A builder of phone assembly lines needs a station that fits a rubber sealing ring to each smartphone volume key, oils and seats it, checks it and sets the key in a phone frame. Rings fitted by hand get damaged and sit unevenly. The builder takes about 20 stations a year and fits each to one customer's line, where the height at which frames are handed over differs.

The station goes into the line's guarded cell in a dry hall. The cell offers fixing faces 720 and 114 mm above the floor, and roof members at 1,615 mm with free space between them. The line changes the frame after every key. It also drops small parts, up to 55 mm wide and 10 mm high, for the station to carry off.

Keys measure 20 × 3 × 5.5 mm, with a 4 mm stem. They lie stem up, either way round, in stacking trays (240 × 130 mm, 8 mm pitch, 14 × 4 keys) and must leave one way round. Rings (3.2 mm bore, 1.5 mm cord) come loose. Frames stand upright, 150 × 8 × 72 mm. Bad keys and rings are kept apart. An operator handles trays at the front right corner.

| Need | Target or limit |
|---|---|
| Time per key | 5 s |
| Keys held | 1 hour's supply |
| Range of frame hand-over height | 150 mm |
| Downward force on a key as its ring goes on | 20 N at most |
| Force to seat a ring | 40 N at least |
| Drop of any upright axis when power or air fails | 10 mm at most |
| Station in plan; height | 1,100 × 1,300 mm; 1,900 mm |
| Controls beside the cell, moved by hand | 500 × 750 × 550 mm |
| Total mass | 230 kg |
| Supply | 230 V, 2.5 kW; air at 6 bar |
| Stop button and main switch | 0.6 to 1.7 m above floor |

---

**Six jobs in five seconds**

Each key has to be loaded, ringed, turned if it lies the wrong way round, oiled, pressed and unloaded. One after another these won't fit into 5 s, so they must run side by side and the keys must move between them.

A straight transfer is my first thought. Eight nests at a 92 mm pitch take about 640 mm, and the empty nests need a way back. A dial with eight nests on a 120 mm radius has the same pitch on a plate 300 mm across, and its nests return by themselves. I take the dial. Loading is at the right, the ring goes on at the rear, then come reverser, oiler and press, and unloading is at the front, on the phone frame's side. Two nests stay free.

The longest chain of moves adds up to 3.7 s: fetch key and ring, set both down, step the dial. That leaves 1.3 s for images and the change of frame.

**A dial without air**

Air clamps would need a rotary joint. Instead a spring closes each nest. It is compressed 9 mm at 0.7 N/mm, so it holds a key with 6 N. Three small cylinders outside the dial open the nests at loading, reversing and unloading. The slider is brass in an aluminium body.

The first camera to show which way round a key lies is the one over the ring's nest, so the reverser comes after it. The space outside the reverser's nest holds a release cylinder, so the reverser stands on a fixed disc in the middle. Its air comes up a 20 × 16 mm tube through a hollow drive: a frameless motor, a 50 to 1 strain wave reducer, a brake and a ring encoder. A cam indexer would also step 45°, but a servo lets the integrator change the step and timing for each site.

The rotor parts have about 0.0002 kg m². Seen through 50² that is 0.5, and plate and nests add 0.04. A 45° step in 0.6 s needs 8.7 rad/s², so 0.54 × 8.7 = 5 N m, against 25 rated.

**Getting a 3.2 mm ring over a 4 mm stem**

A bowl feeder needs tooling for each ring size. Two lit belts with cameras need only new settings, and one can move and settle while the head picks from the other.

The ring tool is a slit tube of 304 stainless steel whose 3.2 mm nose enters the ring. Over the stem, a pin with a 2.5 mm head is drawn up inside and moves each prong out by 0.6 mm. The nose opens to 4.4 mm and a stripper pushes the ring across. Prong stress is 3Ecδ/L² = 3 × 193,000 × 0.7 × 0.5 / 36² ≈ 156 MPa, below 304's yield of about 205 MPa. But the prongs bend 720 times an hour and the slot's end is a notch, so their fatigue life must be worked out before release.

A head lift pushes with 102 N, far too much for a key. The tool therefore floats on a spring of 1.4 N/mm. At the normal 1 mm of float the force is 6 × 1.4 N plus 2 N of weight, about 10 N. At the end of its 5 mm it is 16 N.

The stripper leaves the ring about 0.3 mm above the cap, as its cord thins to 1.4 mm on the stem, and the press is to seat it. Its twin 8 mm cylinders give 60 N in theory and 45 N in use. At 60 N the post, 20 mm thick, leans about 0.05 mm; the punch has 0.3 mm round the stem.

**One slide, six times**

Two lifts, both horizontal axes of the ring head, the key head and the tray shuttle use one slide section in three lengths. A toothed belt would be fast enough, but if it broke on a lift, the motor's brake would hold nothing. I use an 8 × 10 ball screw with a 100 W servo: 0.32 N m × 2π × 0.9 / 0.01 m = 181 N at 500 mm/s. The ring head with its boom weighs about 9 kg; at 3 m/s² it needs 27 N.

That boom reaches far forward. The head's 42 N, about 310 mm ahead of the gantry rail, makes 13 N m, so a second rail 55 mm behind takes the head's share of the moment as a pull of about 240 N.

The key head uses 236 of its 250 mm between the nest and the farthest tray column. Its fingers hold a key by the ends and leave the stem free. Each tool turns through a 5 to 1 gearbox with 1.4 N m; 0.4 kg at 70 mm needs only hundredths of that.

**Trays in and out at one corner**

Full trays hang in an upper magazine, and blades release the lowest onto the shuttle. A second magazine on the same track would need a much longer shuttle, which already uses 384 of its 400 mm. So an elevator with four vacuum cups takes each empty tray down through the base plate to a return conveyor, which brings it to a lower magazine at the same corner.

**The frame's side**

A fork on one lift, with a stroke of 170 mm, carries the phone frame. The other lift carries the rest where a finished key waits. The left clamp sets the frame's place at 6 bar; the right one presses at 3 bar, so it can't push the left one off its stop. The unloader's cup swings on a 155 mm radius through half a turn, needing less than 0.1 of its 0.9 N m, and stops over a bin with a bad key. A camera checks the fitted ring in the front nest; trials must show that it finds bad ones. Bad rings go to a tray between the feeders. A short covered belt below the plate carries off the line's small parts: it is 65 mm wide with 12.5 mm under its cover, for parts of 55 × 10 mm.

**Plates, at twenty a year**

Castings don't suit this volume. Nearly everything is 6061 plate or bar, laser-cut or sawn, milled only at seats, slots and pockets, and drilled. Round parts are turned. Slide beds are sawn from a 6063 channel. Hood, guard and cabinet are welded steel sheet. The punch is hardened tool steel, and the bin is printed nylon.

The base plate is 20 mm thick and weighs about 39 kg. In steel it would weigh about 115 kg and take the station to 280 kg. Where position matters most, one dowel or a spigot stands in a round hole and a further dowel in a slot pointing at it, so their spacing needn't match exactly.

**Leads that move**

Three hoses carry the heads' leads. The ring head's hose ends on that head's own carriage, so its arch takes both horizontal strokes. Tool tubes are coiled round the spindles. Over ±180° the ring head's coil goes from 2.6 turns to 3.1 or 2.1, and its radius from 22 mm to 18.5 or 27. Three differently coded trunks join the station to the cabinet.

**Building and servicing it**

Slides, dial drive and feeders are built on the bench. The base plate goes into the cell first, then lifts, dial, elevator column, feeders, gantry, magazines and front station. The column's screws lie under the right feeder, which must come off to reach them. The flat belts are endless, so changing one means removing a side plate.

**Check against the brief**

- Time per key: to be tested. The moves take 3.7 s before downward speeds are cut (see drop on failure); images, frame changes and tray changes are not yet timed.
- Keys held: missed. Eighteen trays fit, or 1,008 keys: 84 minutes at 5 s. The tray lift then carries about 48 N of its 102, but while a tray is released the shuttle's pad bears the whole stack, about 4.2 kg, and it is rated for 1.5 kg. Even one hour's 13 trays weigh 13 / 18 × 4.2 = 3.0 kg. Before release, pad, tray lift and shuttle arm must be sized anew for the full stack dropping 7.5 mm onto the pad, which may make the shuttle heavier.
- Hand-over range: met, 170 mm. The comb on the front holder ends level with the bar under it, 1 mm in front of the fork. If it reached 1 mm farther back, the fork would run free only over the lower 94 mm. Above the lower 67 mm a frame would meet the transfer arm's cup, so the controller must draw the arm back first.
- Force on a key: to be tested. It is 16 N by calculation, if the key stands no more than 4 mm too high, but the landing shock comes on top.
- Seating force: missed at the cap. The press gives 45 N at a full 6 bar, but its stroke ends 1.5 mm above the cap, so the thinned ring stops 0.1 mm short. The punch must be made longer.
- Drop on failure: to be tested. Brakes or check valves hold the lifts, but how far a moving one runs on before they close isn't known. At full speed a screw lift covers 10 mm in 20 ms and the tray elevator in 13 ms; brakes and valves commonly need longer, so downward speeds must be cut before the test. Three small tool slides have none, but only 5 mm of stroke. Vacuum isn't held, so a cup may let go of its key or tray: the ejectors need non-return valves, which the model lacks.
- Plan: met, about 970 × 1,161 mm, with the key head fully right and the ring head's hose bulging.
- Height: met. The ring head's hose can't rise above about 1,690 mm. Hoses do pass roof level, so the roof must stay open above them.
- Controls: met, 413 × 638 × 460 mm with connectors, on castors.
- Mass: met, 205 kg estimated.
- Supply: 230 V and 6 bar met; 2.5 kW to be tested. All motors at rated current take 51 A × 48 V = 2.45 kW, before up to 240 W for controls. The controller must stagger them.
- Switch height: met. The stop button and main switch are at 0.77 m, at the corner where the operator handles trays. The cabinet has no stop button: on its back one would be only 0.37 m above the floor, and as the cabinet may be no taller than 550 mm, no place on it reaches 0.6 m. Whoever stands at the cabinet must therefore go round to that corner to stop the station. That stays open: the buyer must be asked for a place for a second button on the cell's guard.

The model doesn't have the stronger shuttle or the longer punch yet: it still shows the pad, tray lift, shuttle arm and punch as first sized.

Other weak spots remain. The ring tool reaches only 42 mm of the left belt's 164 mm lit length and 62 mm of the right's. The feeders have no hopper, so rings need topping up more often than keys; whether that suits the buyer is still to be asked. The opened nose is only 0.2 mm wider than the stem on each side, so the ring's way across depends on camera calibration, whose error has yet to be measured. Only 118 mm is free above the lower magazine, so empty trays come out in handfuls. Some axes can collide at corners of their travel that no step uses; the controller must lock these out.

design.py (build123d, millimetres) builds the pieces and their assembly, and ends with product, the parts list, where each made piece names the folder of its shop programs. Its other words: bodies: what moves as one, the first standing still; joins: how the copies of a body hold; joints: a tree, each at 0 in the pose drawn; stops: copies that meet at the end of a range; couples: gears, screws, belts and cables; followers: pushed along until they touch; springs: their two ends; cables: drawn only; order: each copy with the way it comes from, and how far; show: about six seconds of the product at work; stands: false if it is held, hung or bolted down; mounted: what a wall, door or bench holds; bends: pressed aside as the other moves; part_of: the larger machine; yearly: how many are made in a year; spec: the ratings, loads, sizes and flows of such a product; drives: what moves each axis; tools: tool points with their payload. Part 1 of 7:

FILE: design.py
"""Station that fits sealing rings to smartphone volume keys: dial, two heads, feeders, tray magazines, lifts and control cabinet."""
import functools
import math
from collections import defaultdict, namedtuple
from contextlib import contextmanager

from build123d import *


def span(size):
    """(from, to); a single number is a width about 0."""
    return size if isinstance(size, tuple) else (-size / 2, size / 2)


def mid(size):
    return sum(span(size)) / 2


def grid(us, vs):
    return [(u, v) for u in dict.fromkeys(span(us)) for v in dict.fromkeys(span(vs))]


def ring(d, count, start=0, at=(0, 0)):
    turns = [math.radians(start + 360 * k / count) for k in range(count)]
    return [(at[0] + d / 2 * math.cos(t), at[1] + d / 2 * math.sin(t)) for t in turns]


def row(first, pitch, count):
    return tuple(first + k * pitch for k in range(count))


class Size:
    """A piece's extent in x, y and z about its own origin (l, w, h are the three lengths), and its other named sizes."""

    def __init__(self, x=0, y=0, z=0, **named):
        self.x, self.y, self.z = self.spans = span(x), span(y), span(z)
        self.l, self.w, self.h = (b - a for a, b in self.spans)
        self.origin = (0, 0, 0)
        vars(self).update(named)


class Slab(Size):
    """A plate or block, given by where it lies in its unit. It is built from its own low corner."""

    def __init__(self, *spans, **named):
        super().__init__(*spans, **named)
        self.origin = tuple(a for a, _ in self.spans)


# ==================== Sizes ====================
# Levels above the floor
TABLE = 740  # top of the base plate
UNDER = TABLE - 20  # its underside
FOOTING = TABLE + 10  # top of the foot plates on it
ROOF = 1615  # tops of the three hangers
SILL = 114  # feet of the lower conveyors
WORK = 948  # the tips of both heads at the end of their lifts' stroke

# The work: a key's cap with an oblong stem on it, and the ring for that stem. A carrier is one phone's frame: it takes one key, and the line changes it each cycle
KEY = Size(20, 3, (0, 5.5), cap=3, stem=4)
SEAL = Size(bore=3.2, cord=1.5)
CARRIER = Size(150, 8, (0, 72), at=(314, 36))

# Metric screws, all set with medium threadlocker: pitch, clearance hole, counterbore, key; heads to ISO 4762, ISO 7380 and ISO 10642
Thread = namedtuple("Thread", "pitch clear bore key cap button")
METRIC = {2: Thread(0.4, 2.4, 4.4, 1.5, 3.8, 3.5), 3: Thread(0.5, 3.4, 6.2, 2.5, 5.5, 5.7), 4: Thread(0.7, 4.5, 8, 3, 7, 7.6),
          5: Thread(0.8, 5.5, 9.5, 4, 8.5, 9.5), 6: Thread(1, 6.6, 11, 5, 10, 10.5), 10: Thread(1.5, 11, 17.5, 8, 16, 17.5)}
SCREW_LENGTHS = (4, 5, 6, 8, 10, 12, 14, 16, 20, 25, 30, 35, 40, 45, 50, 55, 60)
STANDARDS = {"Cap": "ISO4762", "Frame": "ISO4762", "Button": "ISO7380", "Countersunk": "ISO10642", "Set": "ISO4026"}
LEAD_IN, SEAM = 0.5, 1
SEAT_FIT, JOURNAL_FIT = 0.015, 0.01  # a pressed bearing's seat (N7) is so much smaller, its journal (m5) so much larger
DOWEL = Size(4, 4, (0, 16), press=0.03)
DOWEL_SLOT = Size(DOWEL.l + 1, DOWEL.w + 0.02, (0, DOWEL.h / 2 + 1))  # for a pin that only keeps a piece from turning: it points at the other pin or the spigot
GROMMET = Size(18, 18, (-10, 2), hole=14, bore=10)
NUT = Size(7, 7, (0, 3.2), m=4)
# Rubber-lined P-clips to DIN 3016 hold the leads on both sides of a joint. The leads run along y, and the ear lies toward +x
CLIP = Size(band=9, t=1.5, ear=5, m=4)
SMALL_CLIP, LEAD_CLIP, TUBE_CLIP, BUNDLE_CLIP = (
    Size((-d / 2 - CLIP.t, d / 2 + CLIP.t + CLIP.ear + CLIP.band / 2), CLIP.band, (0, d + 2 * CLIP.t), bore=d, screw=d / 2 + CLIP.t + CLIP.ear) for d in (4, 5, 8, 14))

ALU, ALU_SHEET, ALU_PROFILE = "aluminium 6061-T6", "aluminium 5052-H32", "aluminium 6063-T6"
STAINLESS, STAINLESS_SHEET, STEEL_SHEET = "stainless steel 303", "stainless steel 304", "steel DC01"
WHITE, PALE, LILAC, BLUE = "#f4f5fa anodised", "#d5defa anodised", "#b4b4fa anodised", "#6262d8 anodised"
GREY, DARK, GREEN, JADE = "#92909e anodised", "#45454d anodised", "#00c400 anodised", "#10c896 anodised"
PINK, SALMON, VIOLET, MAGENTA = "#ffcdd2 anodised", "#f07c82 anodised", "#f08cf5 anodised", "#f020e0 anodised"
YELLOW, OLIVE, AMBER, PEACH = "#e6dc14 anodised", "#c3c36e anodised", "#ffb914 anodised", "#e1aa7d anodised"
TOOL_STEEL, BLACKENED = "tool steel O1", "blackened steel"
TEAL, CYAN = "#55b0b0 anodised", "#14f0f5 anodised"

# Servo, 40 flange: pilot 30, bolt circle 46, shaft 8; the shaft runs along +z from the flange
SERVO = Size(40, 40, (-84, 0), flange=5, corner=8, seams=(40,), pilot=30, circle=46, shaft=8, reach=25, rated=0.32, peak=0.95, rpm=3000)
BRAKE_SERVO = Size(40, 40, (-116, 0), seams=(24, 46))
SERVO_PLUG = Size((-27, -19), 16, (4, 20))

# Ball-screw slide: x runs from the fixed bearing to the far end, z up from the bed's underside
SCREW_AXIS, LEAD = 33, 10
HOME, OVERRUN = 46, 40  # from the fixed bearing to the saddle's first place, and from its last to the end block
STROKES = {"lift": 170, "reach": 250, "gantry": 400}
FEET = {"lift": (48, 160), "reach": (10, 180, 300), "gantry": (40, 300, 440)}
BED = Size(0, 50, (0, 20), wall=6, holes=26, shoulder=1.5)  # the floor is milled, and leaves a shoulder for the rail
RAIL = Size(0, 15, (6, 16), pitch=40, start=4, waist=12.6)  # miniature rail 15
CARRIAGE = Size(58.8, 32, (10, 22), steel=43.4, holes=25)
SADDLE = Size(50, 64, (22, 49), groove=48, floor=44, holes=56, seat=21, neck=10)
BALL_NUT = Size((-29, -5), 31, (23, 43), d=18, flange=4, circle=25)
BALL_SCREW = Size(d=8, journal=6, fit=0.007, thread=(-19, -11), end=5, end_at=-27, tail=(1, 7))
MOTOR_BLOCK = Size((-45, 0), 37.8, (6, 45), room=24, corner=6, wall=12, neck=13)
END_BLOCK = Size((0, 12), 37.8, (6, 45), seat=7, neck=11, slip=0.015)  # the bearing's outer ring slides in this seat (G7), 1 off its floor and 1 off the buffer
BEARING_CAP = Size((0, 3), 36, (23, 43), hole=13, holes=26)
MOTOR_PLATE = Size((-53, -45), 48, (5, 55), holes=17, level=12)
FIXED_BEARING = Size((-8.8, 0.2), 17, 17, bore=6, split=9.5)  # it stands proud of its seat, so that the cap clamps its outer ring
END_BEARING = Size((1, 6), 15, 15, bore=6, split=8.9)
COUPLING = Size((-40, -20), 19, 19, step=-27.5)
SLIDE_COVER = Size(0, 46, (45, 46.5))
LIMIT_SENSOR = Size(24, (25, 33), (8, 20), past=1, screw=(6, 14))  # from full speed a slide stops 3 after its sensor
BUFFER = Size((0, 9), 18, 18, bore=11)  # met about 5 past the stroke, 6 before any metal
END_BUFFER = Size((-BUFFER.l, 0), 21, 21)
THRUST = 2 * math.pi * 0.9 / (LEAD / 1000)  # N at the nut for each N m at the motor
THREAD_LENGTH = {kind: HOME + stroke + OVERRUN for kind, stroke in STROKES.items()}
BEDS = {kind: Size((MOTOR_BLOCK.x[0], n + END_BLOCK.l), BED.y, BED.z) for kind, n in THREAD_LENGTH.items()}
RAILS = {kind: Size((RAIL.start, n - 1), RAIL.y, RAIL.z) for kind, n in THREAD_LENGTH.items()}
COVERS = {kind: Size((-MOTOR_BLOCK.wall, n + END_BLOCK.l), SLIDE_COVER.y, SLIDE_COVER.z) for kind, n in THREAD_LENGTH.items()}

# Guided air slides: the table lies on top and goes out along +x. They stop at their two ends only, which the adjusters set
LONG_AIR = Size(110, 46, (0, 26), bore=12, stroke=50, deck=17, m=4, feet=(70, 24), holes=(50, 24))
SHORT_AIR = Size(56, 32, (0, 20), bore=8, stroke=20, deck=13, m=3, feet=(30, 0), holes=(24, 0))
MINI_AIR = Size(30, 20, (0, 14), bore=6, stroke=5, deck=8, m=3, feet=(14, 0), holes=(14, 0))
AIR_PORT = Size(m=5, depth=4)
CHECK_VALVE = Size((-18, 0), 10, 10, stud=3.5)  # one in each port of a lift: it stays where it is when the air is dumped
AIR_PRESSURE, LOW_PRESSURE = 0.6, 0.3  # N/mm2, from the two regulators

# Base plate; the frame of the line's cell carries it
BASE = Slab((0, 883), (0, 1010), (UNDER, TABLE),
            outline=[(72, 0), (815, 0), (815, 70), (883, 70), (883, 420), (655, 420), (655, 750), (883, 750), (883, 1010), (150, 1010),
                     (150, 900), (0, 900), (0, 78), (55, 78), (55, 55), (72, 55)],
            openings=[((38, 175), (637, 695), 14), ((18, 124), (497, 578), 10), ((438, 563), (150, 232), 10), ((225, 405), (26, 98), 4),
                      ((150, 235), (790, 855), 10), ((750, 835), (790, 855), 10), ((832, 868), (925, 985), 10), ((165, 290), (925, 955), 10),
                      ((688, 740), (371, 393), 10)],
            spare=[(156, 733), (269, 734), (193, 657), (193, 682), (124, 483), (124, 445), (28, 234), (28, 207), (580, 435), (580, 453), (597, 453),
                   (613, 470), (579, 377), (622, 360), (621, 109)], spare_d=5,
            bolts=[(25, 281), (23, 735), (25, 110), (610, 40), (610, 700), (250, 990), (790, 990)], bolt=(10, 25))

# Lifts under the front station
LIFT_X, LIFT_BACK, LIFT_FOOT = (262, 370), 121, 423
LIFT_AT = (208, 108)  # the saddles, above the fixed bearings
LIFT_WALL = Slab((228, 404), (LIFT_BACK, LIFT_BACK + 12), (460, UNDER), window=((68, 108), (20, 235)))
LOWER_POST = Slab((440, 490), (LIFT_BACK, LIFT_BACK + 12), (460, UNDER))
LOWER_POSTS = [(0, 0), (0, 240), (-215, 240)]
LOWER_PLATE = Slab((175, 585), (LIFT_BACK + 1, 470), (448, 460), outline=[(25, 0), (410, 0), (410, 348), (0, 348), (0, 222), (25, 222)], radius=3,
                   windows=[((95, 225), (70, 180), 10)])
PLATFORM_STEM = Slab((228, 328), (64, 72), (606, 835),
                     outline=[(0, 0), (68, 0), (68, 110), (100, 140), (100, 229), (62, 229), (62, 160), (0, 125)])
FORK_STEM = Slab((334, 404), (64, 72), (486, 790))
FORK_SPACER = Slab((336, 366), (43, 64), (758, 788))
FORK = Slab((272, 368), (28, 43), (770, 850), prong=13, web=20, slot=CARRIER.w + 0.2, depth=10)
PLATFORM = Slab((292, 332), (44, 64), (805, 884))
HANDOVER_AT = (mid(PLATFORM.x), CARRIER.at[1] + LONG_AIR.stroke)
HANDOVER = Size(PLATFORM.x, (44, 96), (884, 894), groove=KEY.w + 0.6, floor=892)  # a key waits here between unloader and transfer

# Dial: z is measured from the base plate, x outward from the dial's axis
DIAL_AT, NESTS, NEST_RADIUS = (410, 500), 8, 120
DIAL_HOUSING = Size(110, 110, (0, 156), room=90, ledge=86, neck=67, feet=100, cable_at=(37, 85), lead_hole=8, lead_level=121)
REDUCER = Size(95, 95, (156, 164), ratio=50, rated=25, peak=56, body=74, low=130.5, circle=84, output=62, face=175, output_circle=46, spigot=(34, 5),
               shaft=26, bore=21, input=34, input_face=124.5, input_circle=27.5)  # hollow strain wave unit 20
STATOR = Size(70, 70, (94, 112), bore=51, windings=(53, 66), overhang=5)
ROTOR = Size(49.8, 49.8, STATOR.z, bore=40)
ROTOR_SHAFT = Size(44, 44, (50, 127.5), web=5, slip=39.97)
SHIELD = Size(89.9, 89.9, (76, DIAL_HOUSING.ledge), neck=48, circle=80)
ROTOR_BEARING = Size(52, 52, (79, 86), bore=40, split=45)
DIAL_BRAKE = Size(72, 72, (60, 76), bore=50, circle=62)
DIAL_ENCODER = Size(72, 72, (52, 60), bore=53)
CENTRE_TUBE = Size(20, 20, (0, 222), bore=16)  # six air tubes and three leads fill 45% of it
TUBE_COLLAR = Size(54, 54, (187, 197), circle=44, hub=30, screws=(210, 217))  # its hub goes up through the disc to the tube's end
TUBE_FOOT = Size(54, 54, (0, 36), circle=40, screws=(8, 28))
DIAL_PLATE = Size(300, 300, (REDUCER.face, 185), bore=REDUCER.spigot[0])
CENTRE_DISC = Size(156, 156, (TUBE_COLLAR.z[1], 205))
HOME_FLAG = Size(angle=67.5, radius=130, gap=1.5)  # a pin under the dial plate, between two nests
HOME_POST = Size(LIMIT_SENSOR.x, (LIMIT_SENSOR.y[0] - 10, LIMIT_SENSOR.y[0]), (0, 167))
# Nest: the key lies at x = 0 between the slider's jaw and the lid
NEST_BODY = Size(56, 36, (0, 17), groove=12.08, floor=9, end=-24, corner=2.5)
NEST_SLIDER = Size((-12, 36), 12, (NEST_BODY.floor, 20), top=16.92, jaw=(-6, KEY.w / 2), travel=6, pocket=6.2)
NEST_LID = Size(56, 36, (17, 20), windows=[((-12, NEST_SLIDER.jaw[1]), 28, 2)])
NEST_SPRING = Size(6, 6, (0, 20), wire=0.6, coils=12, free=26, level=13)  # 0.7 N/mm, 6 N on a key
SEAT = DIAL_PLATE.z[1] + NEST_BODY.h  # where a key lies
DROP_IN = 0.5  # a key is set down so far from the lid, and the jaw pushes it home
RELEASE_ANGLES = {"load": 0, "reverse": 135, "front": 270}
RELEASE_POST = Slab((166, 178), 44, (0, 112))
RELEASE_DECK = Slab((157, 187), 44, (112, 120))
RELEASE_FINGER = Slab((157, 187), 12, (134, 203), outline=[(0, 0), (30, 0), (30, 7), (4.5, 7), (4.5, 69), (0, 69)])
SHROUD = Size((172, 175), 10, (155, 245), arc=134, spare=((-36, 222), (-22, 200), (-22, 214)))
SHROUD_ANGLES, SHROUD_POST_STEP = (304, 79), 45
SHROUD_POST = Slab((175, 185), 20, (0, 243))
# Key reverser on the fixed disc
REVERSER_ANGLE = 135
REVERSER_MAST = Slab((28, 38), 36, (205, 290))
REVERSER_ARM = Slab((58, 136), 20, (233, 309), outline=[(0, 0), (8, 0), (8, 48), (28, 68), (78, 68), (78, 76), (0, 76)])
AIR_ROTARY = Size(32, 32, (-22, 0), table=36, table_h=6, holes=20)
GRIPPER_ADAPTER = Size(38, 38, (-6, 0), holes=28)
GRIPPER = Size(36, 20, (-22, 0), holes=24, stroke=2, force=11)
GRIPPER_JAW = Size((5, 11), 10, (-32, -18))
# Open, each finger is 1 off the key's end; the key has 0.2 each way in its pocket, and the tray 0.15 in its seat
FINGER = Size((11, 13), 10, (-44, -22.5), outline=[(-5, -22.5), (-5, -34), (-0.8, -38), (-0.8, -44), (0.8, -44), (0.8, -38), (5, -34), (5, -22.5)])
# Press that seats the rings, at the nest at 225 degrees
PRESS_NEST, PRESS_HEADING = 225, 190
PRESS_POST = Slab((65, 85), 44, (0, 262), screws=17, pins=35)
PRESS_CHEEK = Slab((14, 85), (22, 30), (222, 300), outline=[(6, 15), (51, 15), (51, 0), (71, 0), (71, 42), (26, 78), (0, 78), (0, 30)], radius=3)  # the camera looks under it
PRESS_BACK = Slab((28, 38), 44, (235, 305))
PUNCH_TIP = SEAT + KEY.cap + SEAL.cord + SHORT_AIR.stroke
PRESS_PUNCH = Size((-4, 8), 12, (PUNCH_TIP, 295), pocket=(KEY.stem + 0.6, 3))

# Belt units: x runs along the belt, y across from the outer face of the first side
SIDE = 10  # thickness of the side plates
ROLLER = Size(d=40, journal=8, slip=0.02, shoulder=11, play=1, crown=0.8)  # its outer quarters taper by the crown, which keeps the belt in the middle
RETURN_ROLLER = Size(ROLLER.d, (-12, 22), ROLLER.d, face=24, hub=24, bore=12, screw=17, flat=1, flat_width=8)  # one under each of the twin belts, set on a flat of its shaft
BELT_THICKNESS = 1.5  # the flat belts are elastic and 3% shorter than their way round the rollers
ROLLER_BEARING = Size(30, (-8, 5), 30, spigot=20, split=11.5, holes=22)
STEPPER = Size(56.4, (-56, 0), 56.4, pilot=38.1, holes=47.14, hole=5.1, ear=5, shaft=8, reach=21, rated=0.6, peak=1.2)  # NEMA 23
LONG_STEPPER = Size(STEPPER.x, (-112, 0), STEPPER.z, rated=1.1, peak=2.2)
PULLEY = Size(0, (-12, 5), teeth=24, pitch=3, belt=6, line=10.5)  # y from the belt's middle, whose line is measured from the side's outer face
PULLEY_D, DRIVE_CENTRES = PULLEY.teeth * PULLEY.pitch / math.pi - 0.76, 81
Run = namedtuple("Run", "width drive idler level motor")  # over the sides; the rollers' x and z; the motor's angle from the drive roller
FEEDER_RUN, DISCHARGE_RUN, RETURN_RUN = Run(135, 20, 264, 186, -58), Run(90, 290, 16, 30, -120), Run(160, 580, 45, 75, -140)


def motor_place(run):
    return run.drive + DRIVE_CENTRES * math.cos(math.radians(run.motor)), run.level + DRIVE_CENTRES * math.sin(math.radians(run.motor))


def seats(run, motor=True):
    return [(ROLLER_BEARING.spigot + 0.4, x, run.level) for x in (run.drive, run.idler)] + [(STEPPER.pilot + 0.4, *motor_place(run))] * motor


# Feeders and the tray stand between them
FEEDER_X, STAND_X, FEEDER_Y = (-28, 572), 272, 755
FEEDER_FRONT = Slab((0, 292), (0, SIDE), (0, 203), windows=[((10, 119), (44, 157), 10), ((167, 266), (23, 126), 10)],
                    bores=seats(FEEDER_RUN, False) + [(5, x, z) for x, z in ((135, 88), (135, 147), (150, 194), (282, 49), (282, 88))])
BACKLIGHT = Size((60.1, 223.9), (25.1, 109.9), (178.5, 205.5), rim=9, lead_at=(142, 183))
FEEDER_BACK = Slab((0, 292), (125, 135), (0, 203), windows=FEEDER_FRONT.windows[1:], bores=seats(FEEDER_RUN) + [(GROMMET.hole, *BACKLIGHT.lead_at)])
FEEDER_FOOT = Slab((0, 292), (SIDE, 125), (0, 12), windows=[((178, 263), (25, 90), 10)])
FEEDER_TIE = Slab((150, 280), (SIDE, 125), (127, 137), windows=[((20, 110), (20, 95), 10)])
FEEDER_BED = Slab((45, 239), (SIDE, 125), (190.5, 205.5), windows=[((15, 179), (15, 100), 6)])
FEEDER_GUIDE = Slab((38, 246), (0, SIDE), (203, 211))
# A tray's pockets locate the keys, and a groove along each row lets the fingers in; blades and latches reach under its rim
TRAY = Size(240, 130, (0, 8), foot=(224, 114), step=4.5, pocket=(KEY.w + 0.4, KEY.l + 0.4), groove=(2.4, 112), pitch=(16, 28), count=(14, 4), depth=6)
TRAY_SEAT = tuple(v + 0.3 for v in TRAY.foot)
STAND_DECK = Size((-158, 134), 155, (203, 206), at=(158, 67.5), windows=[(*TRAY_SEAT, 4)])
RING_TRAY = Size(*TRAY.spans, pocket=(10, 10), pitch=(20, 25), count=(11, 4))  # on the stand, for rejected rings
STAND_RAIL = Size(220, (66.5, 76.5), (206, 216))

# Discharge belt, under the plate; the line feeds it
DISCHARGE_AT = (592, 9, 330)
DISCHARGE_SIDE = Size((-4, 308), (0, SIDE), (-74, 64), radius=3, bores=seats(DISCHARGE_RUN),
                      outline=[(-4, 8), (85, 0), (190, 0), (212, -74), (286, -74), (308, 0), (308, 64), (114, 64), (104, 56), (-4, 56)])
DISCHARGE_BED = Slab((42, 264), (SIDE, 80), (39.5, 49.5))
DISCHARGE_COVER = Slab((118, 300), (0, 90), (64, 67))  # 12.5 above the belt
DISCHARGE_FOOT = Size(70, (-10, 22), (SILL - DISCHARGE_AT[2], SILL - DISCHARGE_AT[2] + 10), foot=10, holes=grid(40, (12,)))
DISCHARGE_LEG = Size(DISCHARGE_FOOT.x, (-10, 0), (DISCHARGE_FOOT.z[1], 24), at=165, holes=grid(44, (12,)))

# Rear gantry and the ring head's two slides
GANTRY_Y, GANTRY_START = 945, 306
GANTRY_COLUMN = Slab((0, 20), (920, 980), (TABLE, 1010))
GANTRY_COLUMN_X = (305, 440, 795)
GANTRY_BEAM = Slab((255, 883), (915, 1010), (1010, 1040))
RAIL_RISER = Slab((GANTRY_START, 795), (990, 1010), (1040, 1073))  # a second rail takes the boom's tipping moment
GANTRY_SADDLE = 528
CABLE_TRAY = Size((590, 868), (1020, 1090), (1060, 1063), line=[(590, 1060), (868, 1060), (868, 1082)])  # set back behind the boom's path
TRAY_BRACKET = Slab((0, 10), (1010, 1090), (1010, 1060), outline=[(0, 0), (10, 0), (10, 28), (80, 38), (80, 50), (0, 50)])
TRAY_BRACKET_X = (620, 830)
RING_HEAD_AT, KEY_HEAD_AT, HEAD_LEVEL = (400, 810), (535, DIAL_AT[1]), 1220
REACH_X, REACH_START, REACH_SADDLE = 503, 1000, 879
BOOM_FOOT = Slab((487, 553), (910, 1018), (1089, 1101), screws=(919, 960, 1001), pins=(933, 987))
BOOM_WEB = Slab((489, 509), (770, 1010), (1101, 1183), outline=[(140, 0), (240, 0), (240, 82), (0, 82), (0, 62)], cutouts=[[(146, 22), (215, 22), (215, 60), (62, 60)]])
BOOM = Slab((478, 528), (652, 1010), (1183, 1195), pins=(812, 965))
BOOM_NOSE = Slab((460, 536), (640, 652), (1168, 1246), camera_top=1238)  # its camera runs along the line of the ring's nest
RING_SADDLE_PLATE = Slab((458, 537), (854, 904), (1244, 1254), screws=(860, 898), pins=(869, 889))
RING_CARRIER = Slab((458, 468), (787, 904), (1254, 1385), outline=[(0, 0), (117, 0), (117, 105), (102, 131), (0, 131)], windows=[((56, 96), (22, 60), 8)])
VALVE_BRACKET = Slab((376, 458), (872, 880), (1285, 1385))
HEAD_CAMERA_AT = (439, 895, 1275)  # it finds the rings on the right feeder
HEAD_VALVES = Size(44, (-30, 0), 100, count=3, base=10)
HOSE = Size(d=38, cuff=50, flange=66, height=36, holes=58)
CUFF_SHELF = Slab((528, 603), (842, 982), (1183, 1195), bores=[(HOSE.d - 4, 40, 103)])
# The front hose ends on the ring head's carriage, so that its arch takes both slides' strokes; the rear one serves the boom
RING_CUFF_SHELF = Slab((486, 592), (765, 904), (1254, 1264), outline=[(38, 0), (106, 0), (106, 76), (60, 76), (36, 100), (36, 139), (0, 139), (0, 76)], radius=3,
                       bores=[(HOSE.d - 4, 72, 42)], screws=grid((REACH_X,), (865, 893)))
CARRIER_CLIP_AT = (RING_CARRIER.x[1], 812, 1376)
HOSE_SHELF = Slab((806, 892), (695, 1000), (1040, 1048), bores=[(HOSE.d - 4, x, y) for x, y in ((49, 38), (42, 128), (33, 196))])
PRESSURE_SWITCH = Size((453, 473), (835, 885), (1385, 1450), foot=6)

# Wide hanger with the key head's slide
WIDE_TOP = Slab((642, 862), (272, 383), (ROOF - 12, ROOF), bores=[(40, 110, 55)] + [(9, x, y) for x in (9, 211) for y in (14, 55, 97)])
WIDE_CHEEK = Slab((662, 674), (278, 383), (1295, ROOF - 12), outline=[(50, 0), (105, 0), (105, 308), (0, 308), (0, 150)], windows=[((34, 70), (160, 216), 17)])
WIDE_WEB = Slab((674, 830), (373, 383), (1385, ROOF - 12), bores=[(8, 82, 35)])
WIDE_CUFF_SHELF = Slab((790, 860), (383, 465), (1440, 1452), bores=[(HOSE.d - 4, 35, 45)])
KEY_BEAM = Slab((510, 842), (383, 395), (1200, 1365), outline=[(0, 0), (170, 0), (170, 95), (332, 95), (332, 165), (0, 165)])
KEY_SLIDE_START, KEY_SLIDE_LEVEL, KEY_SADDLE = 505, 1335, 563  # its motor stands in line at the left end, as on the other slides
KEY_SADDLE_PLATE = Slab((538, 603), (444, 454), (1300, 1370))
KEY_CARRIER = Slab((593, 603), (454, 560), (1265, 1385))
KEY_CUFF_SHELF = Slab((603, 675), (490, 560), (1318, 1330), bores=[(HOSE.d - 4, 36, 35)])
# The key head's tubes hang from clips behind the beam, in two loops that take the slide's stroke
TOOL_LOOP = Size(on_beam=(612, KEY_BEAM.y[1], 1207), bottom=(570, 408, 1131))
LIFT_LOOP = Size(on_beam=(670, KEY_BEAM.y[1], 1218), bottom=(642, 428, 1136), on_carrier=(KEY_CARRIER.x[1], 464, 1278))
GLARE_SHIELD = Slab((495, 557), (377, 383), (1055, 1222), outline=[(62, 0), (62, 167), (8, 167), (0, 155), (0, 75)], radius=2)
# A housed camera sees 27 degrees each way: the boom's finds the stem in the ring's nest, and the key beam's checks the fitted ring in the front nest, 21 off its axis
LINE_CAMERA = Size(26, (-40, 0), (-160, 0), lens=22, holes=(-60, -44), cover=-8, lamp=(4, -25))

# Head: z is measured from the ring light's seat, x from the turning axis toward the lift
HEAD_LIFT_AT = (58, 0, 105)
LIFT_PLATE = Size((24, 32), 68, (-12, 160), outline=[(-23, -12), (23, -12), (23, 45), (34, 56), (34, 74), (23, 85), (23, 160), (-23, 160), (-23, 85), (-34, 74),
                                                    (-34, 56), (-23, 45)])
GEAR_SHELF = Size(48, 68, (60, 70), outline=[(-24, -22), (6, -34), (24, -34), (24, 34), (6, 34), (-24, 22)], bores=[(26.2, 0, 0)], holes=56)
SPINDLE_BEARING = Size(21, 21, (-5, 0), bore=12, split=15.5)
BEARING_SHELF = Size((-45, 24), 46, (-12, 0), neck=18)
GEARBOX = Size(42, 42, (70, 176), ratio=5, pilot=26, circle=36, shaft=12, shaft_end=42, split=86, seam=135)
SPINDLE = Size(28, 28, (-104, 58), hub=34, flat=1, flat_at=(-96, -88))  # its end pilots the tool's plate
RING_LIGHT = Size(100, 100, (0, 10), bore=56, gap_at=20)
TOOL_FLANGE = Size(36, 36, (-100, -84), holes=26)
# A tool's tubes are coiled round the spindle: whole turns, and on from the clip under the bearing shelf to the one on the tool flange
TOOL_COIL = Size(radius=22, turns=2, start=180, end=45)
TOOL_PLATE = Size(64, 40, (-108, -100))
TOOL_BACK = Slab((20, 28), 24, (-190, -108))
TOOL_TIP = WORK + LONG_AIR.stroke - HEAD_LEVEL
# Ring tool. It stands off the turning axis, so that it reaches into the lit fields of both feeders, and floats on a sprung slide:
# the sleeve lands on belt or stem with 10 N before the lift ends, and a misfed key meets 16 N at most. x is measured from the sleeve
RING_OFFSET, OVERTRAVEL = 70, 1
RING_TIP = TABLE + SEAT + KEY.h - OVERTRAVEL + LONG_AIR.stroke - HEAD_LEVEL
FLOAT_SLIDE = Size(32, 34, (0, 14), stroke=5, deck=8, rib=18, m=3, feet=(16, 0), holes=(16, 27))
FLOAT_PLATE = Size((16, 92), TOOL_PLATE.y, TOOL_PLATE.z)
FLOAT_HANGER = Size((42, 50), 34, (-153, TOOL_PLATE.z[0]))
FLOAT_BACK = Size(TOOL_BACK.x, 36, (TOOL_BACK.z[0], -121))
FLOAT_SPRING = Size(5, 5, (0, 19), wire=0.6, coils=11, free=24, pocket=(5.2, 3))  # 1.4 N/mm
# The sleeve's nose goes through a ring down to the belt. On the stem the pin is drawn up, its head parts the prongs to 4.4, and the stripper pushes the ring across
SLEEVE_FOOT = Size((-10, 20), 24, (-179, -173))
SLEEVE = Size(SEAL.bore + 0.2, SEAL.bore + 0.2, (RING_TIP, SLEEVE_FOOT.z[1]), bore=1.8, mouth=2.6, recess=1.3, point=118, nose=0.3, slot=1, slot_end=-182)  # each prong bends 0.6, at 160 MPa
SPREADER = Size(1.6, 1.6, (RING_TIP + 0.2, RING_TIP + 63.2), head=2.5, land=0.5, angle=60)
SPREADER_HOLDER = Size(12, 16, (-170, -128), hole=1.7, depth=12, screw=-165)
STRIPPER_FACE = RING_TIP + 4.2
STRIPPER = Size((-9, 44), 18, (STRIPPER_FACE, -164), t=2, line=[(-9, STRIPPER_FACE), (44, STRIPPER_FACE), (44, -164)], eye=(4.2, 5))
GRIPPER_HOLDER = Slab(12, 36, (-178, -128), outline=[(0, 0), (36, 0), (36, 8), (25, 8), (25, 50), (11, 50), (11, 8), (0, 8)])

# Tray magazines: x from the middle, y from the front, z from the posts' feet
UPPER_MAGAZINE_AT, LOWER_MAGAZINE_AT = (724, 90, 968), (724, 112, 422)
MAGAZINE_SIDE = Slab((72, 80), (9.5, 250.5), (-10, 180),  # a tray has 0.5 each way, and its chamfer finds the pad's frame from 1.6
                     windows=[((85.5, 155.5), (22, 53), 4)] + [(y, z, 8) for y in ((19, 109), (132, 222)) for z in ((65, 110), (125, 165))])
MAGAZINE_POST = Slab((44, 80), (1.5, 9.5), (0, 180))
MAGAZINE_BACK = Slab(160, (250.5, 258.5), (-10, 180), windows=[((40, 120), (110, 150), 8)])
MAGAZINE_LINER = Slab((66, 72), (232, 250), (32, 180))
ESCAPEMENT_SHELF = Slab((80, 135), (80, 180), (14, 22), holes=(87, 173))
# With the pad raised the blades go back behind the liners, the stack sinks 7.5 onto it, and they close under the second tray's rim
ESCAPEMENT_BLADE = Slab((62, 116), (100, 160), (36, 39), outline=[(0, 0), (23, 0), (33, 14), (54, 14), (54, 46), (33, 46), (23, 60), (0, 60)], radius=2)
PAWL = Size((60, 86), (85, 175), (12.2, 34), tongue=(100, 160), top=20)
STACKED_TRAYS, LIFT_OUT = 2, 170
SPLICE_PLATE = Size((80, 83), 20, (-26, 10), at=(68, 192))
LEG_FOOT = Size(48, (-12, 12), (TABLE - UPPER_MAGAZINE_AT[2], FOOTING - UPPER_MAGAZINE_AT[2]), holes=grid(36, (6,)))
MAGAZINE_LEG = Size(20, (0, 12), (LEG_FOOT.z[1], 30), at=(22, 238))
HOOD = Size(163, (-7, 288), (162, 482), t=1.5, line=[(80, 482), (-81.5, 482), (-81.5, 162)], slope=[(165, 482), (246, 248), (288, 254)])
HOOD_SIDE = Size((80, 81.5), HOOD.y, HOOD.z, outline=[(HOOD.y[0], z) for z in HOOD.z] + HOOD.slope + [(HOOD.y[1], HOOD.z[0])])  # too deep a U for the brake, so welded on
HOOD_SKIRT = Size(160, (286.5, 288), (HOOD.z[0], 252))
HOOD_BACK = Size(160, 1.5, (-245, -3))

# Tray shuttle
SHUTTLE_X, SHUTTLE_START, SHUTTLE_SADDLE = 852, 580, 482
SHUTTLE_FOOT = Slab((822, 882), (70, 100), (TABLE, FOOTING), holes=grid((832, 872), (92,)))
SHUTTLE_END = Slab((826, 878), (72, 82), (FOOTING, 925), cutouts=[[(9, 20), (43, 98), (9, 98)]], bores=[(16, 26, 150)])
SHUTTLE_GIRDER = Slab((827, 877), (82, 600), (866, 878))
SHUTTLE_LEG = Slab((827, 877), (390, 402), (TABLE, 866))
SHUTTLE_ARM = Slab((695, 886), (457, 520), (927, 935), outline=[(123, 0), (191, 0), (191, 50), (178, 63), (0, 63), (0, 29), (123, 16)], radius=3)
PAD_HANGER = Slab((701, 747), (508, 520), (815, 927))
PAD_RISER = Slab((701, 747), (546, 554), (830, 939))
SHUTTLE_PAD = Slab((654, 794), (440, 680), (939, 945), windows=[((24, 116), (20, 90), 10), ((24, 116), (130, 220), 10)])
PAD_FRAME = Size(SHUTTLE_PAD.l, SHUTTLE_PAD.w, (0, 4), windows=[(*TRAY_SEAT[::-1], 4)], holes=(127, 190))
REEL = Size((735, 771), (23, 153), (765, 895), hub=60, foot=(70, 106))
REEL_GUARD = Size((645, 800), (12, 80), (TABLE, 972), t=1.5, line=[(80, 972), (24, 969), (12, 953), (12, TABLE), (32, TABLE)], window=((671, 776), (768, 935)))
GUARD_CHEEK = Size((645, 646.5), (13.5, 80), (TABLE + 1.5, 950), outline=[(17, 741.5), (80, 741.5), (80, 950), (13.5, 950), (13.5, 745)], windows=[((32, 64), (768, 925), 8)])
GUARD_BAR = Slab((648, 797), (17, 32), (TABLE + 1.5, TABLE + 11.5))  # holds the guard's foot down

# Elevator. The tray lift holds an empty tray up to its four cups; while the shuttle fetches the next, it takes that one down through the plate's cut-out
ELEVATOR = Size((819, 846), (720, 748), (270, 1030), bore=16, stroke=600, ports=(700, 680), holes=(580, 840))
ELEVATOR_CARRIAGE = Size((807, 821), ELEVATOR.y, (910, 990), tongue=10)
ELEVATOR_BRACKET = Size((846, 858), (720, 786), (560, 860), holes=(758, 777),
                        outline=[(720, 560), (748, 560), (786, 690), (786, UNDER), (748, UNDER), (748, 860), (720, 860)])
ELEVATOR_RISER = Slab((797, 807), ELEVATOR.y, (915, 1026))
ELEVATOR_ARM = Size((700, 807), (554, 748), (1026, 1034), radius=3, outline=[(700, 554), (748, 554), (748, 636), (807, 715), (807, 748), (780, 748), (700, 640)])
TRAY_PICKUP = (mid(SHUTTLE_PAD.x), 595)
TRAY_CUP = Size(10, 10, (-23, 0), stem=8, lip=3, thread=5, stud=6, at=grid(32, 4 * TRAY.pitch[0]))  # they land between the rows of pockets

# Return conveyor under the lower magazine
RETURN_AT = (804, 112, 300)
RETURN_SIDE = Size((0, 600), (0, SIDE), (-10, 112), outline=[(0, 0), (465, 0), (480, -10), (600, -10), (600, 112), (0, 112)], bores=seats(RETURN_RUN))
RETURN_BELT_WIDTH, RETURN_BELT_LINE = 22, 23
RETURN_FLATS = (RETURN_BELT_LINE + RETURN_ROLLER.screw, RETURN_RUN.width - RETURN_BELT_LINE - RETURN_ROLLER.screw)
RETURN_TIE = Slab((0, 22), (SIDE, 150), (4, 16))
RETURN_TIE_X = (0, 400)
RETURN_WALL = Slab((90, 102), (SIDE, 150), (-32, 50), holes=grid((96,), (10, 38)))
RETURN_BED = Slab((72, 553), (SIDE, 34), (84.5, 94.5))
RETURN_GUIDE = Slab((10, 560), (SIDE, SIDE + 4.5), (99, 111))
RETURN_STOP = Slab((0, 10), (42, 118), (16, 106), outline=[(0, 0), (14, 0), (14, 36), (22, 44), (54, 44), (62, 36), (62, 0), (76, 0), (76, 48), (62, 64), (46, 68),
                                                          (46, 90), (30, 90), (30, 68), (14, 64), (0, 48)])
STACKER_RISER = Slab((128, 136), (57, 103), (-25, 88))
STACKER_PAD = Slab((72, 200), (42, 118), (88, 94))
RETURN_LEG = Size(20, (-10, 42), (SILL - RETURN_AT[2], 45), at=(34, 440), stem=10, foot=10, holes=grid(0, (14, 32)))

# Front station
COLUMN_FOOT = Slab((62, 137), (42, 172), (TABLE, FOOTING), outline=[(10, 0), (75, 0), (75, 130), (0, 130), (0, 13), (10, 13)], holes=grid((84, 124), (51, 163)))
COLUMN_PLATE = Slab((62, 164), (60, 72), (FOOTING, 1015), outline=[(0, 0), (75, 0), (75, 205), (102, 252), (102, 265), (0, 265)], bores=[(5, 26, 69)])
COLUMN_WEB = Slab((62, 72), (72, 142), (FOOTING, 945))
COLUMN_SHELF = Slab((62, 137), (72, 142), (945, 955))
COLUMN_TOP = Slab((62, 164), (60, 154), (1015, 1025), bores=[(35, 40, 52)])
TRANSFER_DECK = Slab((136, 245), (95, 215), (1025, 1035), outline=[(0, 0), (109, 0), (109, 120), (40, 120), (0, 59)], radius=3)
TRANSFER_AT = (212, 142)
TRANSFER_BRIDGE = Slab((182, 272), (34, 142), (1061, 1069), outline=[(0, 18), (60, 18), (60, 0), (90, 0), (90, 42), (62, 50), (62, 108), (0, 108)])
TRANSFER_HANGER = Slab((272, 282), (34, 76), (965, 1069))
TRANSFER_ARM = Slab((302, 322), (28, 72), (940, 1035), outline=[(0, 0), (16, 0), (16, 28), (44, 48), (44, 95), (10, 95), (0, 60)], radius=2)
SUCTION_CUP = Size(3, 3, (-43, 0), stem=8, thread=5, stud=6)
HOLDER_FRONT = Slab((215, 413), (15, 25), (TABLE, 860), windows=[((48, 147), (39, 130), 3)], bores=[(5, x, 76) for x in (10, 188)])
HANDLE = Size(100, (-35, 0), 8, bend=10, level=764)
HOLDER_SIDE = Slab((215, 223), (25, 100), (TABLE, 860), outline=[(0, 0), (75, 0), (75, 120), (19, 120), (19, 36), (0, 36)])
HOLDER_BACK = Slab((215, 413), (100, 110), (TABLE, 852))
HOLDER_LEDGE = Slab((170, 440), (100, 145), (852, 862))
COMB_BAR = Slab((215, 413), (12, 27), (860, 882))
COMB = Slab((222, 406), (6, 27), (882, 886), teeth=10, pitch=17, gap=7, depth=9)  # level with its bar at the rear, 1 off the fork
GUIDE_BAR = Slab((172, 192), (10, 140), (TABLE, 760))
GUIDE_BAR_X = (0, 246)
GUIDE_STOP = Slab((172, 192), (10, 22), (760, 785))
CLAMP_FOOT = Slab((445, 578), (42, 90), (TABLE, FOOTING), holes=grid((455, 568), (51, 81)))
CLAMP_PLATE = Slab((445, 562), (60, 72), (FOOTING, 890), outline=[(0, 0), (117, 0), (117, 75), (55, 140), (0, 140)], windows=[((52, 64), (58, 88), 5)],
                   bores=[(5, 58, 102), (5, 100, 70), (5, 100, 29)])
CLAMP_PUSHER = Size((-20, 114), (-50, 10), (20, 28), outline=[(-20, -10), (102, -10), (102, -50), (114, -50), (114, 10), (-20, 10)])
CLAMP_REACH = CARRIER.l / 2 + CLAMP_PUSHER.x[1] + SHORT_AIR.stroke
CLAMP_AT = ((CARRIER.at[0] - CLAMP_REACH, 850), (CARRIER.at[0] + CLAMP_REACH - 1, 790))  # the left one sets the place; the right one has half its force and 1 in hand

# Unloader: an electric table swings its arm half a turn from the front nest to the handover, which lies one more stroke down; with a bad key it stops over the bin
FRONT_NEST = (DIAL_AT[0], DIAL_AT[1] - NEST_RADIUS)
SWING_AT, SWING_RADIUS = tuple(map(mid, zip(FRONT_NEST, HANDOVER_AT))), math.dist(FRONT_NEST, HANDOVER_AT) / 2
SWING_HEADING, REJECT_SWING = math.degrees(math.atan2(FRONT_NEST[1] - SWING_AT[1], FRONT_NEST[0] - SWING_AT[0])), 53
UNLOADER_POST = Slab((248, 260), (167, 213), (TABLE, 905))
UNLOADER_LINK = Slab((286, 296), (167, 256), (815, 950))
UNLOADER_BACK = Slab((322, 332), (210, 256), (850, 940))
UNLOADER_SHELF = Slab((332, 388), (193, 273), (850, 860))
SWING_ROTARY = Size(50, 92, (0, 34), table=46, top=47, holes=60, circle=32, torque=0.9)
SWING_FLANGE = Size(46, 46, (47, 55))
SWING_MAST = Size(20, 16, (55, 180), holes=10)
SWING_ARM = Size((-10, 162), 20, (180, 190), outline=[(-10, -10), (60, -10), (162, -6), (162, 6), (60, 10), (-10, 10)], radius=3)

# Reject bin and the camera beside the press
BIN_LEG = Slab((483, 491), (256, 318), (TABLE, 915), outline=[(0, 0), (62, 0), (62, 14), (50, 30), (50, 175), (4, 175), (4, 30), (0, 14)])
BIN_SHELF = Slab((491, 568), (260, 306), (883, 893))
BIN = Slab((491.5, 567.5), (252, 312), (890, 940), wall=3, lip=3, play=0.3)  # its two lips straddle the shelf
POST_FOOT = Slab((52, 112), (266, 347), (TABLE, FOOTING), holes=grid((59, 96), (274, 339)))

CAMERA_POST = Slab((66, 78), (270, 343), (FOOTING, 965), outline=[(0, 0), (73, 0), (73, 6), (62, 20), (62, 215), (10, 215), (10, 20), (0, 6)])
CAMERA_BRACE = Slab((78, 112), (298, 308), (FOOTING, 930), outline=[(0, 0), (34, 0), (34, 30), (16, 180), (0, 180)])
CAMERA_DECK = Slab((66, 200), (262, 335), (965, 977), outline=[(0, 18), (70, 18), (88, 0), (134, 36), (116, 73), (0, 73)], radius=3)
PRESS_CAMERA_AT, PRESS_CAMERA_HEADING, PRESS_CAMERA_DIP = (222, 335, 992), 38, 19.5  # it looks at the ring under the punch
CAMERA_BRACKET = Size((-90, -44), (15, 23), (CAMERA_DECK.z[1] - PRESS_CAMERA_AT[2], 36))
CAMERA = Size((-95, 0), 30, 30, body=(-95, -40), lens=26, holes=(-80, -55))  # it looks along +x; C-mount
DOME_LIGHT = Size((-14, 0), 110, 110)

# Left hanger with the camera over the feeder
LEFT_TOP = Slab((26, 146), (765, 867), (ROOF - 12, ROOF), windows=[((100, 130), (40, 62), 6)] + [((x, x + 26), (y, y + 9), 4.4) for x in (8, 84) for y in (20, 73)])
LEFT_GUSSET = Slab((32, 136), (770, 780), (1420, ROOF - 12), outline=[(40, 0), (60, 0), (104, 183), (0, 183)])
LEFT_SPINE = Slab((76, 88), (780, 850), (1305, ROOF - 12))
LEFT_BRACE = Slab((76, 116), (770, 780), (1305, 1396), outline=[(0, 0), (40, 0), (40, 8), (14, 91), (0, 91)])
STAGE_TOP = Slab((52, 190), (745, 890), (1293, 1305), windows=[((36, 114), (42, 120), 6)])
STAGE_MIDDLE = Slab((56, 188), (749, 886), (1273, 1293), windows=[((30, 110), (30, 112), 6)], holes=grid((66, 178), (762, 874)))
STAGE_LOWER = Slab((52, 190), (752, 886), (1261, 1273), windows=[((34, 114), (27, 109), 6)], holes=grid((100, 150), (765, 873)))
# The base carries the camera. The adjuster's screw shifts it along the belt, and four screws in slots clamp it
STAGE_BASE = Size((-15, 190), (754, 885), (1241, 1261), windows=[((115, 160), (800, 850), 6)], holes=grid((70, 176), (795, 845)), slot=6, travel=8)
STAGE_END = Slab((-23, -15), (754, 885), (1215, 1285), outline=[(0, 0), (131, 0), (131, 70), (100, 70), (100, 46), (0, 46)])
STAGE_FOOT = Slab((-15, 15), (754, 885), (1215, 1231))
STAGE_ADJUSTER = Slab((-4, 40), (805, 868), (1261, 1281), screw=(5, 25))  # a set screw, keyed from the left through its thread
STAGE_LID = Slab((-8, 52), (800, 872), (1281, 1287))
FEEDER_CAMERA_AT = (130, 825, 1280)
CAMERA_MAST = Slab((105, 115), (808, 842), (1261, 1392))

# Middle hanger with the oiler
OILER_TOP = Slab((105, 217), (517, 625), (ROOF - 12, ROOF), bores=[(9, x, y) for x in (12, 84) for y in (30, 78)])
OILER_GUSSET = Slab((107, 203), (522, 534), (1220, ROOF - 12), outline=[(78, 0), (96, 0), (96, 383), (0, 383)], cutouts=[[(27, 346), (73, 150), (73, 346)]])
OILER_SPINE = Slab((203, 215), (522, 620), (1175, ROOF - 12))
OILER_STRAP = Slab((180, 222), (510, 522), (1040, 1205), outline=[(0, 0), (42, 0), (42, 165), (20, 165), (20, 130), (0, 130)])
DRIP_BRACKET = Slab((178, 240), (495, 510), (985, 1075), outline=[(0, 35), (22, 0), (62, 0), (62, 40), (40, 48), (40, 90), (0, 90)], radius=3)
OILER_CARRIAGE = Slab((235, 245), (530, 562), (1200, 1340))
OILER_PLATE = Slab((226, 276), (520, 530), (1150, 1335), outline=[(14, 0), (50, 0), (50, 185), (0, 185), (0, 110), (14, 80)])
OIL_VALVE = Size((241, 263), (489, 520), (1040, 1215), d=22, axis=(252, 500), needle=2)

# Air supply and the box for the cabinet's trunks, under the plate
VALVE_HANGER = Slab((150, 160), (160, 230), (430, UNDER), windows=[((15, 55), (30, 215), 8)])
VALVE_ISLAND = Size((116, 150), (160, 230), (436, 682), count=22, base=12)  # its lowest valve has a pressure zone of its own, 3 bar for the right clamp
AIR_FILTER = Size(26, 26, (-135, 0), stem=16, bowl=40, thread=10, stud=12)
AIR_FILTER_AT = ((215, 225), (252, 232))
JUNCTION_BOX = Size((410, 570), (215, 335), (460, 540), gland=18, level=510)
Trunk = namedtuple("Trunk", "d gland socket")  # its diameter, its x at the junction box and its level at the cabinet
TRUNKS = {"motor": Trunk(30, 514, 130), "feedback": Trunk(20, 425, 70), "camera": Trunk(20, 551, 190)}  # 66, 84 and 50 cores
# Stop button and main switch face right at the front corner, beside the magazine that is loaded by hand, 0.77 m above the floor
SWITCH_BOX = Size((829, 882), 68, (TABLE, TABLE + 68), stop_at=140, switch_at=225, holes=44, collar=(29, 14), knob=(40, 28))
PLATE_EARTH = Size(12, 12, (0, 14), thread=6, stud=9, base=(600, 300, UNDER), left=(88, 838, 1425), oiler=(203, 571, 1220), wide=(812, 383, 1310))  # on the plate and on each hanger

# Cabinet: measured from the low front left corner of its body
CABINET_AT = (-540, 505, 65)
CABINET = Size((0, 400), (0, 540), (0, 395), t=2, line=[(400, 0), (400, 395), (0, 395), (0, 365)], jamb=35)
DOOR_FRAME = Slab((0, 2), CABINET.y, (0, 365), windows=[((CABINET.jamb, CABINET.w - CABINET.jamb), (30, CABINET.h), 5)])  # welded on, as the brake can't close so deep a U
CABINET_FLOOR = Slab((2, 398), (0, 540), (0, 3))
PANEL_OUTLINE = [(2, 3), (398, 3), (398, 391), (396, 391), (396, 393), (4, 393), (4, 391), (2, 391)]
POWER_SOCKET, SIGNAL_SOCKET = Size(d=50, depth=26, head=[(54, -2, 0)]), Size(d=28, depth=26, head=[(31, -2, 0)])
MAINS_INLET = Size(d=22, depth=45, head=[(40, -18, 0)])
PANEL_NUT = 5
FRONT_HOLES = [(s.d + 0.4, x, 64) for s, x in ((SIGNAL_SOCKET, 100), (POWER_SOCKET, 200), (SIGNAL_SOCKET, 300))]
REAR_HOLES = [(MAINS_INLET.d + 0.4, 220, 300)]
TRUNK_SOCKET = Size(140, (0, 4), 43, holes=(130, 32), cutout=(112, 35), inside=15, hood=(120, 90), at=250)  # heavy-duty connector, size 24B
CABINET_FRONT = Size((2, 398), (0, 1.5), (3, 393), outline=PANEL_OUTLINE, bores=FRONT_HOLES)
CABINET_BACK = Size((2, 398), (538.5, 540), (3, 393), outline=PANEL_OUTLINE, bores=REAR_HOLES, sockets=[(TRUNK_SOCKET.at, t.socket) for t in TRUNKS.values()])
LOUVRE = Size(86, 20, 8, at=[(x, z) for x in (108, 292) for z in row(135, 63, 4)])  # the punch's louvre has mitred ends, not round ones
FAN = Size((0, 25), 140, 140, holes=124.5, duct=135, hub=44, blades=7, at=((216, 261), (422, 261)))
FAN_GUARD = Size((-5, -2), 150, 150, rings=6, wire=5)
DOOR_LOCK = Size((-12, 0), 26, 126, at=(108, 184), barrel=20, catch=8)
DOOR = Size((-2, 0), (20, 520), (18, 374), bores=[(FAN.duct, y, z) for y, z in FAN.at] + [(DOOR_LOCK.barrel + 0.4, *DOOR_LOCK.at)])
HINGE = Size(10, 10, 60, pin=5, leaf=28, axis=(-7.5, 535), levels=(80, 312))
CASTOR = Size(100, 100, (-65, 0), plate=5, holes=60, wheel=50, trail=14, at=grid((47, 353), (47, 493)))
EARTH_STUD = Size(12, 12, (0, 16), at=((300, 470), (100, 510)), on_door=(480, 110))
FAN_LOOP = Size(on_back=(45, 178), on_door=(490, 155), bottom=(30, 514, 62))  # the fans' leads hang between two clips beside the hinge
PANEL_BAR = Slab((390, 398), (48, 68), (40, 356))
PANEL_BAR_Y = (0, 424)
PANEL = Slab((385, 390), (45, 495), (38, 358))
DRIVE = Size((305, 385), 26, (235, 353), lug=8, pitch=30, first=75, bus=277, enable=257)
SERVO_AXES, STEPPER_AXES = 9, 5
DUCT = Size((345, 385), (90, 450), (203, 228))
DIN_RAIL = Size((377.5, 385), (90, 450), (135, 170))  # 35 x 7.5 to EN 60715
BREAKER, CONTACTOR, SAFETY_RELAY, CONTROLLER, CONTROL_SUPPLY, TERMINALS = (
    Size((385 - depth, 381), (y, y + width), (110, 195)) for y, width, depth in ((95, 36, 75), (134, 45, 90), (182, 23, 110), (208, 110, 85), (321, 50, 120), (374, 70, 50)))
DRIVE_FUSES = Size((345, 385), (72, 196), (52, 96), ways=SERVO_AXES + STEPPER_AXES, lug=10, foot=4)
CONTROL_FUSES = Size(DRIVE_FUSES.x, (345, 425), DRIVE_FUSES.z, ways=8, lug=10, foot=4)
DRIVE_SUPPLY = Size((116, 266), (200, 470), (3, 64))
VISION_COMPUTER = Size((40, 110), (240, 440), (3, 160))
BRAKE_BOARD = Size((0, 130), (0, 56), (0, 1.6), inset=4, channels=5)
BOARD_AT, BOARD_SPACER = (377, 330, 44), Size(6, 6, (-8, 0))

# ==================== Pieces ====================
UP, DOWN, RIGHT, LEFT, BACK, FRONT = (Vector(v) for v in ((0, 0, 1), (0, 0, -1), (1, 0, 0), (-1, 0, 0), (0, 1, 0), (0, -1, 0)))
CUT = Mode.SUBTRACT
Bore = namedtuple("Bore", "kind m at along depth sink mate")  # kind: clear, sunk, countersunk, reamed, socket (reamed, blind), slot (mate: from it to what it points at), tapped or blind
PIECES, HOLES = {}, defaultdict(list)


def entered(size, entry):
    """Enters a make_ function in the parts list under its own name."""
    def enter(function):
        maker = functools.cache(function)
        maker.size, maker.title = size, function.__name__[5:].replace("_", " ").capitalize()
        PIECES[maker.title] = entry if "bought" in entry else {"folder": function.__name__[5:], **entry}
        return maker
    return enter


def made(size, finish, material=ALU, **more):
    return entered(size, {"material": material, "finish": finish, **more})


def bought(size, name, finish=None, grams=None, material=None, **more):
    return entered(size, {k: v for k, v in dict(bought=name, finish=finish, grams=grams, material=material, **more).items() if v})


def thread(male, d, pitch, start, end):
    return {"male": male, "d": d, "pitch": pitch, "from": list(start), "to": list(end)}


def across(axis, level):
    """The sketch plane across an axis; its two coordinates are the other axes, in the order x, y, z."""
    return {"x": Plane.YZ.offset(level), "y": Plane.XZ.offset(-level), "z": Plane.XY.offset(level)}[axis]


def pull(sketch, axis, reach, mode):
    extrude(sketch.sketch, amount=reach[1] - reach[0], dir={"x": RIGHT, "y": BACK, "z": UP}[axis], mode=mode)


def block(x, y, z, mode=Mode.ADD):
    with Locations((mid(x), mid(y), mid(z))):
        Box(*(b - a for a, b in map(span, (x, y, z))), mode=mode)


def blank(s):
    """The piece's whole extent as a block."""
    block(*((a - o, b - o) for (a, b), o in zip(s.spans, s.origin)))


def prism(corners, axis, reach, radius=0, mode=Mode.ADD):
    with BuildSketch(across(axis, span(reach)[0])) as sketch:
        Polygon(*corners, align=None)
        if radius:
            fillet(sketch.vertices(), radius)
    pull(sketch, axis, span(reach), mode)


def pad(u, v, radius, axis, reach, at=((0, 0),), mode=Mode.ADD):
    """Rectangles with round corners, extruded."""
    (u0, u1), (v0, v1) = span(u), span(v)
    with BuildSketch(across(axis, span(reach)[0])) as sketch:
        with Locations(*[(mid(u) + a, mid(v) + b) for a, b in at]):
            RectangleRounded(u1 - u0, v1 - v0, radius)
    pull(sketch, axis, span(reach), mode)


def window(u, v, radius, axis, reach, at=((0, 0),)):
    pad(u, v, radius, axis, reach, at, CUT)


def boss(d, axis, reach, at=((0, 0),), mode=Mode.ADD):
    with BuildSketch(across(axis, span(reach)[0])) as sketch:
        with Locations(*at):
            Circle(d / 2)
    pull(sketch, axis, span(reach), mode)


def bore(d, axis, reach, at=((0, 0),)):
    boss(d, axis, reach, at, CUT)


def profile(s, axis):
    """A plate across an axis: its outline or rectangle, less the windows (u, v, radius), cut-outs (corners) and bores (d, u, v) that its sizes list."""
    k = "xyz".index(axis)
    through = tuple(v - s.origin[k] for v in s.spans[k])
    if hasattr(s, "outline"):
        prism(s.outline, axis, through, getattr(s, "radius", 0))
    else:
        blank(s)
    for u, v, radius in getattr(s, "windows", ()):
        window(u, v, radius, axis, through)
    for corners in getattr(s, "cutouts", ()):
        prism(corners, axis, through, 5, CUT)
    for d, u, v in getattr(s, "bores", ()):
        bore(d, axis, through, [(u, v)])


def stepped(steps, lead):
    """(radius, level) along steps of (diameter, from, to), with a chamfer of lead at both ends."""
    line = [(d / 2, level) for d, *ends in steps for level in ends]
    (r0, z0), (r1, z1) = line[0], line[-1]
    return [(r0 - lead, z0), (r0, z0 + abs(lead)), *line[1:-1], (r1, z1 - abs(lead)), (r1 - lead, z1)] if lead else line


def turned(outside, inside=(), axis="z", lead=LEAD_IN):
    """A body of revolution from its outer and inner steps."""
    inner = stepped(inside, -lead) if inside else [(0, outside[0][1]), (0, outside[-1][2])]
    plane, about = {"x": (Plane.YX, Axis.X), "y": (Plane.XY, Axis.Y), "z": (Plane.XZ, Axis.Z)}[axis]
    with BuildSketch(plane) as half:
        Polygon(*stepped(outside, lead), *inner[::-1], align=None)
    revolve(half.sketch, about)


def lead_in(d, at, along):
    """The chamfer at a bore's mouth."""
    with Locations(Plane(at, z_dir=along)):
        Cone(d / 2 + LEAD_IN, d / 2 - LEAD_IN, 2 * LEAD_IN, align=(Align.CENTER, Align.CENTER, Align.MIN), mode=CUT)


def seam(s, radius, level):
    """The groove round a case where two of its parts meet."""
    with BuildSketch(across("z", level)) as sketch:
        with Locations((mid(s.x), mid(s.y))):
            Rectangle(s.l + 2 * SEAM, s.w + 2 * SEAM)
            RectangleRounded(s.l - 2 * SEAM, s.w - 2 * SEAM, radius, mode=CUT)
    pull(sketch, "z", (0, SEAM), CUT)


def folded(line, t, axis, reach):
    """Sheet of thickness t on the left of a line, bent at each corner with an inside radius of t."""
    points = [Vector(p) for p in line]
    lefts = [UP.cross((b - a).normalized()) for a, b in zip(points, points[1:])]
    inner = [p + (a + b) * (t / (1 + a.dot(b))) for p, a, b in zip(points, lefts[:1] + lefts, lefts + lefts[-1:])]
    with BuildSketch(across(axis, span(reach)[0])) as sketch:
        Polygon(*points, *inner[::-1], align=None)
        for p, q, a, b in zip(points[1:], inner[1:], lefts, lefts[1:]):
            for corner, radius in zip((p, q) if a.cross(b).Z > 0 else (q, p), (2 * t, t)):
                fillet(sketch.vertices().sort_by_distance(corner)[0], radius)
    pull(sketch, axis, span(reach), Mode.ADD)
